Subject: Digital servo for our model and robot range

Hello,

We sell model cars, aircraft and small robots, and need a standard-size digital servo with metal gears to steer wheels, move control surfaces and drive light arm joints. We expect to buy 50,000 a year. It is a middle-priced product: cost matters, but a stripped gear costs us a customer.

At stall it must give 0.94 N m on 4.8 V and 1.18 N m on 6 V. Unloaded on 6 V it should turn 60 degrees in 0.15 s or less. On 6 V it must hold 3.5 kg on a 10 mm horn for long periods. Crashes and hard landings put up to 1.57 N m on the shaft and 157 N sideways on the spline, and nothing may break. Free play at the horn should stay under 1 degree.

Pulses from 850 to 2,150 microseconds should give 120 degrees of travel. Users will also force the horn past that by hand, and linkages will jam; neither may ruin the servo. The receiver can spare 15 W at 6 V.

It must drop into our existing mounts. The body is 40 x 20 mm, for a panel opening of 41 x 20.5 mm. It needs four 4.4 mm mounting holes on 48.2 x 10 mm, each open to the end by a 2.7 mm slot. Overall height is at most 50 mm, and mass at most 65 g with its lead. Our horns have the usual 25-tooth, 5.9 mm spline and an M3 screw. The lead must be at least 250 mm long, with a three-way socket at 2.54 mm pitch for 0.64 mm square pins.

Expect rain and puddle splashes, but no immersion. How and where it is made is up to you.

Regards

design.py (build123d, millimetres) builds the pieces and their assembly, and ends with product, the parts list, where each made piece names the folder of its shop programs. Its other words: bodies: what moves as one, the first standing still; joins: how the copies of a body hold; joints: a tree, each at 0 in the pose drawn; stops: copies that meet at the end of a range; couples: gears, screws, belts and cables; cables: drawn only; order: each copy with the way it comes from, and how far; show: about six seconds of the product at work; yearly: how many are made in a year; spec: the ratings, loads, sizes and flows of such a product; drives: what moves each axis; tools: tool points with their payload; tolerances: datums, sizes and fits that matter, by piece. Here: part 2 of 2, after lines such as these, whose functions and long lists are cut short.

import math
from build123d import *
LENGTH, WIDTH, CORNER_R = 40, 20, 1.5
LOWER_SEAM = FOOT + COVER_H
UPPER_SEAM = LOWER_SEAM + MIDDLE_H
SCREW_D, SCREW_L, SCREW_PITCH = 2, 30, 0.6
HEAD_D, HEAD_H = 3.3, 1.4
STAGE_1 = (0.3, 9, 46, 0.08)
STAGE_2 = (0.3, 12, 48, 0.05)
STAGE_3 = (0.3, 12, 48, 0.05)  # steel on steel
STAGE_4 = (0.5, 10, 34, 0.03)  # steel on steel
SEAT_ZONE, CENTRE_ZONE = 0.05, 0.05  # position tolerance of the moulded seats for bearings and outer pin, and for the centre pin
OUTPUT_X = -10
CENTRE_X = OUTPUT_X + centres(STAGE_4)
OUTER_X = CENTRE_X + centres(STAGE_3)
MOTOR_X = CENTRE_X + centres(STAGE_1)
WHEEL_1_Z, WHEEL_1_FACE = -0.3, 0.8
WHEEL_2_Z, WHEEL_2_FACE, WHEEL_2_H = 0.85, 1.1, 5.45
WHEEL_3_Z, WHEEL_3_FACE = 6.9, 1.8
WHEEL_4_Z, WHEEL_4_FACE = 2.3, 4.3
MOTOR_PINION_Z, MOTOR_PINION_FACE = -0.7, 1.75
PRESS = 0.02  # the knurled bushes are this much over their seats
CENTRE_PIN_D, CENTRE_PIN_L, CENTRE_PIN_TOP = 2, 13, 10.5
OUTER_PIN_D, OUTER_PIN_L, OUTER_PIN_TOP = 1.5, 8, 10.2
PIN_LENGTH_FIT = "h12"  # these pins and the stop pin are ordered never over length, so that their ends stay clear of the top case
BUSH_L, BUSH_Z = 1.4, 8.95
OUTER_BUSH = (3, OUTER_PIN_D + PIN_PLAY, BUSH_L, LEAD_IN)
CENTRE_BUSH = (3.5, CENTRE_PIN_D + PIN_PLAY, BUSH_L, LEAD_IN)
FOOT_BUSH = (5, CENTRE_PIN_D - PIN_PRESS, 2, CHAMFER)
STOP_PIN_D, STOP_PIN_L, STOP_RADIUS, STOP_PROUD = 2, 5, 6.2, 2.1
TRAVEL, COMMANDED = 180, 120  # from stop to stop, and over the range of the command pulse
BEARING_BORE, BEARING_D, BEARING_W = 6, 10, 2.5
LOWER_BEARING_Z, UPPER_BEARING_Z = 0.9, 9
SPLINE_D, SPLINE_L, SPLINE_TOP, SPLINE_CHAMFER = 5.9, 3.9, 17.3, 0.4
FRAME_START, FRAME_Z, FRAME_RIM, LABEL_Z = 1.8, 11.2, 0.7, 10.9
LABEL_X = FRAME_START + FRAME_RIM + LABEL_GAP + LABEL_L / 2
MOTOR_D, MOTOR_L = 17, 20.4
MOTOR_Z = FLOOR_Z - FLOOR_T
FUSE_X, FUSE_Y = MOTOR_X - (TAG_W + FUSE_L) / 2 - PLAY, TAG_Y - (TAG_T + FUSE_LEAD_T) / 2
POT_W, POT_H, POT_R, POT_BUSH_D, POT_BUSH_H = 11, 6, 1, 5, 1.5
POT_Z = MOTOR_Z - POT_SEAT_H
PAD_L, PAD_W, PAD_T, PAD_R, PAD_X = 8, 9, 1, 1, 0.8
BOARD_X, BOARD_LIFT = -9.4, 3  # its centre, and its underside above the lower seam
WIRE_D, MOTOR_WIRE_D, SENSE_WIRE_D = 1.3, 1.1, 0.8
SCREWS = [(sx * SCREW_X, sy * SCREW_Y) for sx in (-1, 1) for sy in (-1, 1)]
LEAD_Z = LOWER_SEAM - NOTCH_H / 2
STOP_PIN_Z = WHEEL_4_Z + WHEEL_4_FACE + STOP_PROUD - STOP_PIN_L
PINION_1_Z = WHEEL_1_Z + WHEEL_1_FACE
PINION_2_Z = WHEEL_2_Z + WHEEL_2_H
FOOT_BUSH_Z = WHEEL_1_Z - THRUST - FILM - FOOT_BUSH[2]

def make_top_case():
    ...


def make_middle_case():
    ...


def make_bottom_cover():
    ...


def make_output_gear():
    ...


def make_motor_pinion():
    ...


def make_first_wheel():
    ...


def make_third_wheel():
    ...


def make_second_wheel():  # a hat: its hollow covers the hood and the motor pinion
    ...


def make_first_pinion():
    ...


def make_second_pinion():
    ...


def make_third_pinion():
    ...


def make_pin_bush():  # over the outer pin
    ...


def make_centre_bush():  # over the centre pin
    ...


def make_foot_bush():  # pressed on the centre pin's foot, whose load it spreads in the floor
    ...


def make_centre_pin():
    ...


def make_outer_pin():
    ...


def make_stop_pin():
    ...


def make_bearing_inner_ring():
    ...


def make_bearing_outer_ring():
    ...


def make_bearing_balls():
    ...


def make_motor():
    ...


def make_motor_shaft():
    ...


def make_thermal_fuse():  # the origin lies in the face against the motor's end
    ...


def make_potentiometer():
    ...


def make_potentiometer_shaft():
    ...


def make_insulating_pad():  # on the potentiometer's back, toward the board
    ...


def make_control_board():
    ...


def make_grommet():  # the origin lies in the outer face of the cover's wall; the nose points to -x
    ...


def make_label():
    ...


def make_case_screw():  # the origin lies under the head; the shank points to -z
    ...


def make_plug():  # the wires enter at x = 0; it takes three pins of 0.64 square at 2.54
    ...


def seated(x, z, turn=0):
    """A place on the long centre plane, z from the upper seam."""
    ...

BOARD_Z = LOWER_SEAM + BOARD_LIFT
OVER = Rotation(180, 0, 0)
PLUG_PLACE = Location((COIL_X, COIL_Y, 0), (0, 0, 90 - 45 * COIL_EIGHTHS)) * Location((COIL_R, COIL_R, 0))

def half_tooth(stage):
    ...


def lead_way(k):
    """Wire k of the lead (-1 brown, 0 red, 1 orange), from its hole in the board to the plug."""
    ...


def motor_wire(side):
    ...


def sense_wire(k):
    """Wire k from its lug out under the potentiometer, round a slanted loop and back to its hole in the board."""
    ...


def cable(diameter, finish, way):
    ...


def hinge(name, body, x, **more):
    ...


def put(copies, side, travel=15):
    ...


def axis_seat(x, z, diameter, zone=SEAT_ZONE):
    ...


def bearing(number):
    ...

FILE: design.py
if __name__ == "__main__":
    inner_ring, outer_ring, balls, screw = make_bearing_inner_ring(), make_bearing_outer_ring(), make_bearing_balls(), make_case_screw()
    bearings = [seated(OUTPUT_X, LOWER_BEARING_Z), seated(OUTPUT_X, UPPER_BEARING_Z)]
    assembly = Compound(children=[
        seated(0, 0) * make_middle_case(),  # Middle case-1
        seated(0, 0) * make_top_case(),  # Top case-1
        Location((0, 0, LOWER_SEAM)) * make_bottom_cover(),  # Bottom cover-1
        *[Location((x, y, HEAD_H), (180, 0, 0)) * screw for x, y in SCREWS],  # Case screw
        seated(LABEL_X, LABEL_Z) * make_label(),  # Label-1
        seated(OUTPUT_X, WHEEL_4_Z) * make_output_gear(),  # Output gear-1
        seated(OUTPUT_X - STOP_RADIUS, STOP_PIN_Z) * make_stop_pin(),  # Stop pin-1
        *[place * inner_ring for place in bearings],  # Bearing inner ring
        *[place * outer_ring for place in bearings],  # Bearing outer ring
        *[place * balls for place in bearings],  # Bearing balls
        seated(CENTRE_X, CENTRE_PIN_TOP - CENTRE_PIN_L) * make_centre_pin(),  # Centre pin-1
        seated(OUTER_X, OUTER_PIN_TOP - OUTER_PIN_L) * make_outer_pin(),  # Outer pin-1
        seated(OUTER_X, BUSH_Z) * make_pin_bush(),  # Pin bush-1
        seated(CENTRE_X, BUSH_Z) * make_centre_bush(),  # Centre bush-1
        seated(CENTRE_X, FOOT_BUSH_Z + FOOT_BUSH[2]) * OVER * make_foot_bush(),  # Foot bush-1
        seated(CENTRE_X, WHEEL_1_Z) * make_first_wheel(),  # First wheel-1
        seated(CENTRE_X, PINION_1_Z, half_tooth(STAGE_2)) * make_first_pinion(),  # First pinion-1
        seated(OUTER_X, WHEEL_2_Z) * make_second_wheel(),  # Second wheel-1
        seated(OUTER_X, PINION_2_Z, half_tooth(STAGE_3)) * make_second_pinion(),  # Second pinion-1
        seated(CENTRE_X, WHEEL_3_Z + WHEEL_3_FACE) * OVER * make_third_wheel(),  # Third wheel-1
        seated(CENTRE_X, WHEEL_3_Z, half_tooth(STAGE_4)) * OVER * make_third_pinion(),  # Third pinion-1
        seated(MOTOR_X, MOTOR_Z) * make_motor(),  # Motor-1
        seated(MOTOR_X, MOTOR_Z) * make_motor_shaft(),  # Motor shaft-1
        seated(MOTOR_X, MOTOR_PINION_Z + MOTOR_PINION_FACE) * OVER * make_motor_pinion(),  # Motor pinion-1
        Location((FUSE_X, FUSE_Y, UPPER_SEAM + MOTOR_Z - MOTOR_L)) * make_thermal_fuse(),  # Thermal fuse-1
        seated(OUTPUT_X, POT_Z) * make_potentiometer(),  # Potentiometer-1
        seated(OUTPUT_X, POT_Z) * make_potentiometer_shaft(),  # Potentiometer shaft-1
        seated(OUTPUT_X + PAD_X, POT_Z - POT_H - PAD_T) * make_insulating_pad(),  # Insulating pad-1
        Location((BOARD_X, 0, BOARD_Z)) * make_control_board(),  # Control board-1
        Location((-LENGTH / 2, 0, LEAD_Z)) * make_grommet(),  # Grommet-1
        PLUG_PLACE * make_plug(),  # Plug-1
    ])

CASE = {"material": "PBT-GF30", "finish": "#26262b plastic"}  # it takes up no water, so the axes keep their distances
BRASS = {"material": "brass C360", "finish": "brass"}
WHEEL_STEEL = {"material": "alloy steel 42CrMo4", "finish": "steel"}  # cut as sold, at 30 HRC; the output gear is then nickel-plated 0.005 thick, and its sizes hold after plating
PINION_STEEL = {"material": "case-hardening steel 16MnCr5", "finish": "steel"}
PIN = {"material": "hardened steel, 60 HRC", "finish": "ground steel"}
BEARING = {"bought": "miniature ball bearing MR106, 6 x 10 x 2.5", "material": "bearing steel", "finish": "ground steel"}
MOTOR = {"bought": "brushed DC motor 17 x 22.8, magnets 5% stronger than usual, 6 V, 20000 rpm and 0.2 A without load, 6.0 mN m and 2.5 A at stall", "material": "steel"}
POT = {"bought": "servo potentiometer 11 mm, 5k linear, 220 deg, flatted and split shaft", "material": "plastic", "finish": "black plastic"}

product = {
    "name": "Standard-size digital servo with metal gears",
    "yearly": 50000,
    "pieces": {
        "Top case": {"folder": "top_case", **CASE},
        "Middle case": {"folder": "middle_case", **CASE},
        "Bottom cover": {"folder": "bottom_cover", **CASE},
        "Output gear": {"folder": "output_gear", **WHEEL_STEEL},
        "First wheel": {"folder": "first_wheel", **BRASS},
        "Second wheel": {"folder": "second_wheel", **BRASS},
        "Third wheel": {"folder": "third_wheel", **WHEEL_STEEL},
        "Motor pinion": {"folder": "motor_pinion", **BRASS},
        "Pin bush": {"folder": "pin_bush", **BRASS},
        "Centre bush": {"folder": "centre_bush", **BRASS},
        "Foot bush": {"folder": "foot_bush", **BRASS},
        "First pinion": {"folder": "first_pinion", **PINION_STEEL},
        "Second pinion": {"folder": "second_pinion", **PINION_STEEL},
        "Third pinion": {"folder": "third_pinion", **PINION_STEEL},
        "Control board": {"folder": "control_board", "material": "FR4", "finish": "green plastic"},
        "Grommet": {"folder": "grommet", "material": "rubber NBR", "finish": "black rubber"},
        "Insulating pad": {"folder": "insulating_pad", "material": "foam", "finish": "dark grey foam"},
        "Label": {"folder": "label", "material": "PET", "finish": "#1c1c22 plastic"},
        "Case screw": {
            "bought": "thread-forming screw for plastics 2 x 30, small pan head, cross recess", "material": "steel", "finish": "blackened steel", "grams": 0.8,
            "threads": [{"male": True, "d": SCREW_D, "pitch": -SCREW_PITCH, "from": [0, 0, -SCREW_L * 2 / 3], "to": [0, 0, -SCREW_L]}],
        },
        "Centre pin": {"bought": f"hardened dowel pin 2 h6 x 13, length {PIN_LENGTH_FIT}, steel", **PIN, "grams": 0.31},
        "Outer pin": {"bought": f"hardened dowel pin 1.5 h6 x 8, length {PIN_LENGTH_FIT}, steel", **PIN, "grams": 0.11},
        "Stop pin": {"bought": f"hardened dowel pin 2 m6 x 5, length {PIN_LENGTH_FIT}, steel", **PIN, "grams": 0.12},
        "Bearing inner ring": {**BEARING, "grams": 0.22},
        "Bearing outer ring": {**BEARING, "grams": 0.3},
        "Bearing balls": {**BEARING, "grams": 0.06},
        "Motor": {**MOTOR, "finish": "zinc steel", "grams": 18.8},
        "Motor shaft": {**MOTOR, "finish": "steel", "grams": 0.15},
        "Thermal fuse": {"bought": "flat thermal fuse 4 x 2.5 x 1.1, opens at 115 C, 3 A", "material": "plastic", "finish": "black plastic", "grams": 0.05},
        "Potentiometer": {**POT, "grams": 1.4},
        "Potentiometer shaft": {**POT, "grams": 0.2},
        "Plug": {"bought": "power and signal plug of a servo lead, JR type, 3 crimped sockets at 2.54 mm, 6 V 3 A", "material": "nylon", "finish": "black plastic", "grams": 0.6},
    },
    "bodies": {
        "case": ["Middle case-1"],
        "output": ["Output gear-1", "Stop pin-1", "Bearing outer ring-1", "Bearing inner ring-2", "Potentiometer shaft-1"],
        "third gear": ["Third wheel-1", "Third pinion-1"],
        "second gear": ["Second wheel-1", "Second pinion-1"],
        "first gear": ["First wheel-1", "First pinion-1"],
        "rotor": ["Motor shaft-1", "Motor pinion-1"],
    },
    "joins": [
        *[[f"{rank} pinion-1", f"{rank} wheel-1", "press"] for rank in ("First", "Second", "Third")],
        ["Motor pinion-1", "Motor shaft-1", "press"],
        ["Stop pin-1", "Output gear-1", "press"],
        ["Centre pin-1", "Foot bush-1", "press"],
        ["Foot bush-1", "Middle case-1", "press"],
        ["Outer pin-1", "Middle case-1", "press"],
        ["Bearing inner ring-1", "Middle case-1", "press"],
        ["Bearing outer ring-2", "Top case-1", "press"],
        ["Pin bush-1", "Top case-1", "press"],
        ["Centre bush-1", "Top case-1", "press"],
        *[[unit, "Middle case-1", how] for unit in ("Motor-1", "Potentiometer-1") for how in ("press", "glue")],
        ["Insulating pad-1", "Potentiometer-1", "glue"],
        ["Thermal fuse-1", "Motor-1", "glue"],
        ["Label-1", "Top case-1", "glue"],
    ],
    "joints": [
        hinge("output", "output", OUTPUT_X, range=[-TRAVEL / 2, TRAVEL / 2]),
        hinge("third gear", "third gear", CENTRE_X),
        hinge("second gear", "second gear", OUTER_X),
        hinge("first gear", "first gear", CENTRE_X),
        hinge("rotor", "rotor", MOTOR_X),
    ],
    "stops": [{"joint": "output", "at": end * TRAVEL / 2, "between": ["Stop pin-1", "Top case-1"]} for end in (-1, 1)],
    "couples": [
        {"follows": "third gear", "drive": "output", "ratio": -STAGE_4[2] / STAGE_4[1], "between": ["Third pinion-1", "Output gear-1"]},
        {"follows": "second gear", "drive": "third gear", "ratio": -STAGE_3[2] / STAGE_3[1], "between": ["Second pinion-1", "Third wheel-1"]},
        {"follows": "first gear", "drive": "second gear", "ratio": -STAGE_2[2] / STAGE_2[1], "between": ["First pinion-1", "Second wheel-1"]},
        {"follows": "rotor", "drive": "first gear", "ratio": -STAGE_1[2] / STAGE_1[1], "between": ["Motor pinion-1", "First wheel-1"]},
    ],
    # Peak is the stall on 6 V, where lead and bridge let 2.3 A through; the speed is without load
    "drives": [{"joint": "output", "by": ["Motor-1", "Motor shaft-1"], "rated": 0.343, "peak": 1.24, "speed": 432, "brake": False}],
    "tools": [{"on": "Output gear-1", "at": [OUTPUT_X, 0, UPPER_SEAM + SPLINE_TOP], "payload_kg": 3.5}],  # the load acts 10 out on a horn, which is not fitted
    # Supply rail: 4.8 to 6 V from the receiver, limited to 2.4 A by the board, on the lead's red and brown wires (24 AWG) to J1; it feeds the bridge Q1 to Q4.
    # Logic rail: 3.3 V, 10 mA, from regulator U2; it feeds controller U1 and the potentiometer.
    # Motor: from the bridge at J2, by two red wires (24 AWG), one of them through thermal fuse F1. Potentiometer: three wires (30 AWG) to RV1, its wiper to U1's converter.
    # Command: the orange wire, to U1's timer input. There is no brake and no stop button: the receiver's switch cuts the supply.
    # Stall: after 2 s without movement U1 cuts the drive to a third, which leaves 1.5 W in the motor.
    "cables": [
        *[cable(WIRE_D, finish, lead_way(k)) for k, finish in ((-1, "#6b3a2a plastic"), (0, "#d8281e plastic"), (1, "#f08a1e plastic"))],
        *[cable(MOTOR_WIRE_D, "#d8281e plastic", motor_wire(side)) for side in (1, -1)],
        *[cable(SENSE_WIRE_D, finish, sense_wire(k)) for k, finish in ((-1, "#d8281e plastic"), (0, "#2850b4 plastic"), (1, "#6b3a2a plastic"))],
    ],
    "order": [
        put(["Middle case-1"], 1),
        {"group": "centre pin", "steps": [put(["Foot bush-1"], 1), put(["Centre pin-1"], 1)]},
        put(["@centre pin"], 1),
        put(["Outer pin-1"], 1),
        # The fuse is spot-welded to its tag and its wire, since a soldering iron would open it
        {"group": "motor", "steps": [put(["Motor-1", "Motor shaft-1"], 1), put(["Motor pinion-1"], 1), put(["Thermal fuse-1"], -1)]},
        put(["@motor"], -1, 30),
        put(["Potentiometer-1", "Potentiometer shaft-1"], -1, 30),  # with its three wires on, a dab of glue on its seat, and its shaft at centre
        put(["Insulating pad-1"], -1, 20),
        put(["Control board-1"], -1),  # all wires but the fuse's are soldered to it outside the case and folded in; that one and the motor's free tag are then soldered from below, with tweezers on the fuse's lead to draw off the heat
        # Quench and press move a pinion's bore, which is too small to grind: each finished gear is lapped to size at the bench
        {"group": "gear 1", "steps": [put(["First wheel-1"], 1), put(["First pinion-1"], 1)]},
        put(["@gear 1"], 1),
        {"group": "gear 2", "steps": [put(["Second wheel-1"], 1), put(["Second pinion-1"], 1)]},
        put(["@gear 2"], 1),
        put(bearing(1), 1),
        {"group": "output", "steps": [put(["Output gear-1"], 1), put(["Stop pin-1"], 1)]},
        put(["@output"], 1),  # its slot takes the blade before its recess meets the bearing
        {"group": "gear 3", "steps": [put(["Third wheel-1"], 1), put(["Third pinion-1"], -1)]},
        put(["@gear 3"], 1, 20),  # teeth and pins are then greased; the grease is no piece
        {"group": "lid", "steps": [put(["Top case-1"], 1), put(bearing(2), -1), put(["Pin bush-1", "Centre bush-1"], -1)]},
        put(["@lid"], 1, 20),  # the centre is then trimmed in the firmware, through the pad under the board
        put(["Grommet-1"], -1),  # threaded on the lead before that is soldered to the board
        put(["Bottom cover-1"], -1),
        put([f"Case screw-{n}" for n in range(1, 5)], -1, 35),
        put(["Label-1"], 1),
        put(["Plug-1"], 1),  # it comes crimped on the lead
    ],
    "show": [
        {"move": {"output": COMMANDED / 2}, "seconds": 1},
        {"move": {"output": -COMMANDED / 2}, "seconds": 1.5},
        {"move": {"output": COMMANDED / 4}, "seconds": 1},
        {"move": {"output": -COMMANDED / 4}, "seconds": 0.5},
        {"move": {"output": COMMANDED / 2}, "seconds": 1},
        {"move": {"output": 0}, "seconds": 1},
    ],
    # These seats set the gears' centre distances
    "tolerances": {
        "Top case": {"features": [
            axis_seat(OUTPUT_X, UPPER_BEARING_Z + BEARING_W / 2, BEARING_D),
            axis_seat(CENTRE_X, BUSH_Z + BUSH_L / 2, CENTRE_BUSH[0] - PRESS, CENTRE_ZONE),
            axis_seat(OUTER_X, BUSH_Z + BUSH_L / 2, OUTER_BUSH[0] - PRESS),
        ]},
        "Middle case": {"features": [
            axis_seat(OUTPUT_X, LOWER_BEARING_Z + BEARING_W / 2, BEARING_BORE),
            axis_seat(CENTRE_X, FOOT_BUSH_Z + FOOT_BUSH[2] / 2, FOOT_BUSH[0] - PRESS, CENTRE_ZONE),
            axis_seat(OUTER_X, OUTER_PIN_TOP - OUTER_PIN_L + OUTER_PIN_D, OUTER_PIN_D),
        ]},
    },
    "spec": {
        "grams": 59,  # of which about 4 g is wire
        "volts": 6, "watts": 15,
        "mates": [["Output gear-1", "M3"]],
        "loads": [
            {"joint": "output", "newton_metres": 1.57},
            {"on": "Output gear-1", "newtons": 157, "way": [0, 1, 0], "at": [OUTPUT_X, 0, UPPER_SEAM + SPLINE_TOP - SPLINE_L / 2]},
        ],
    },
}
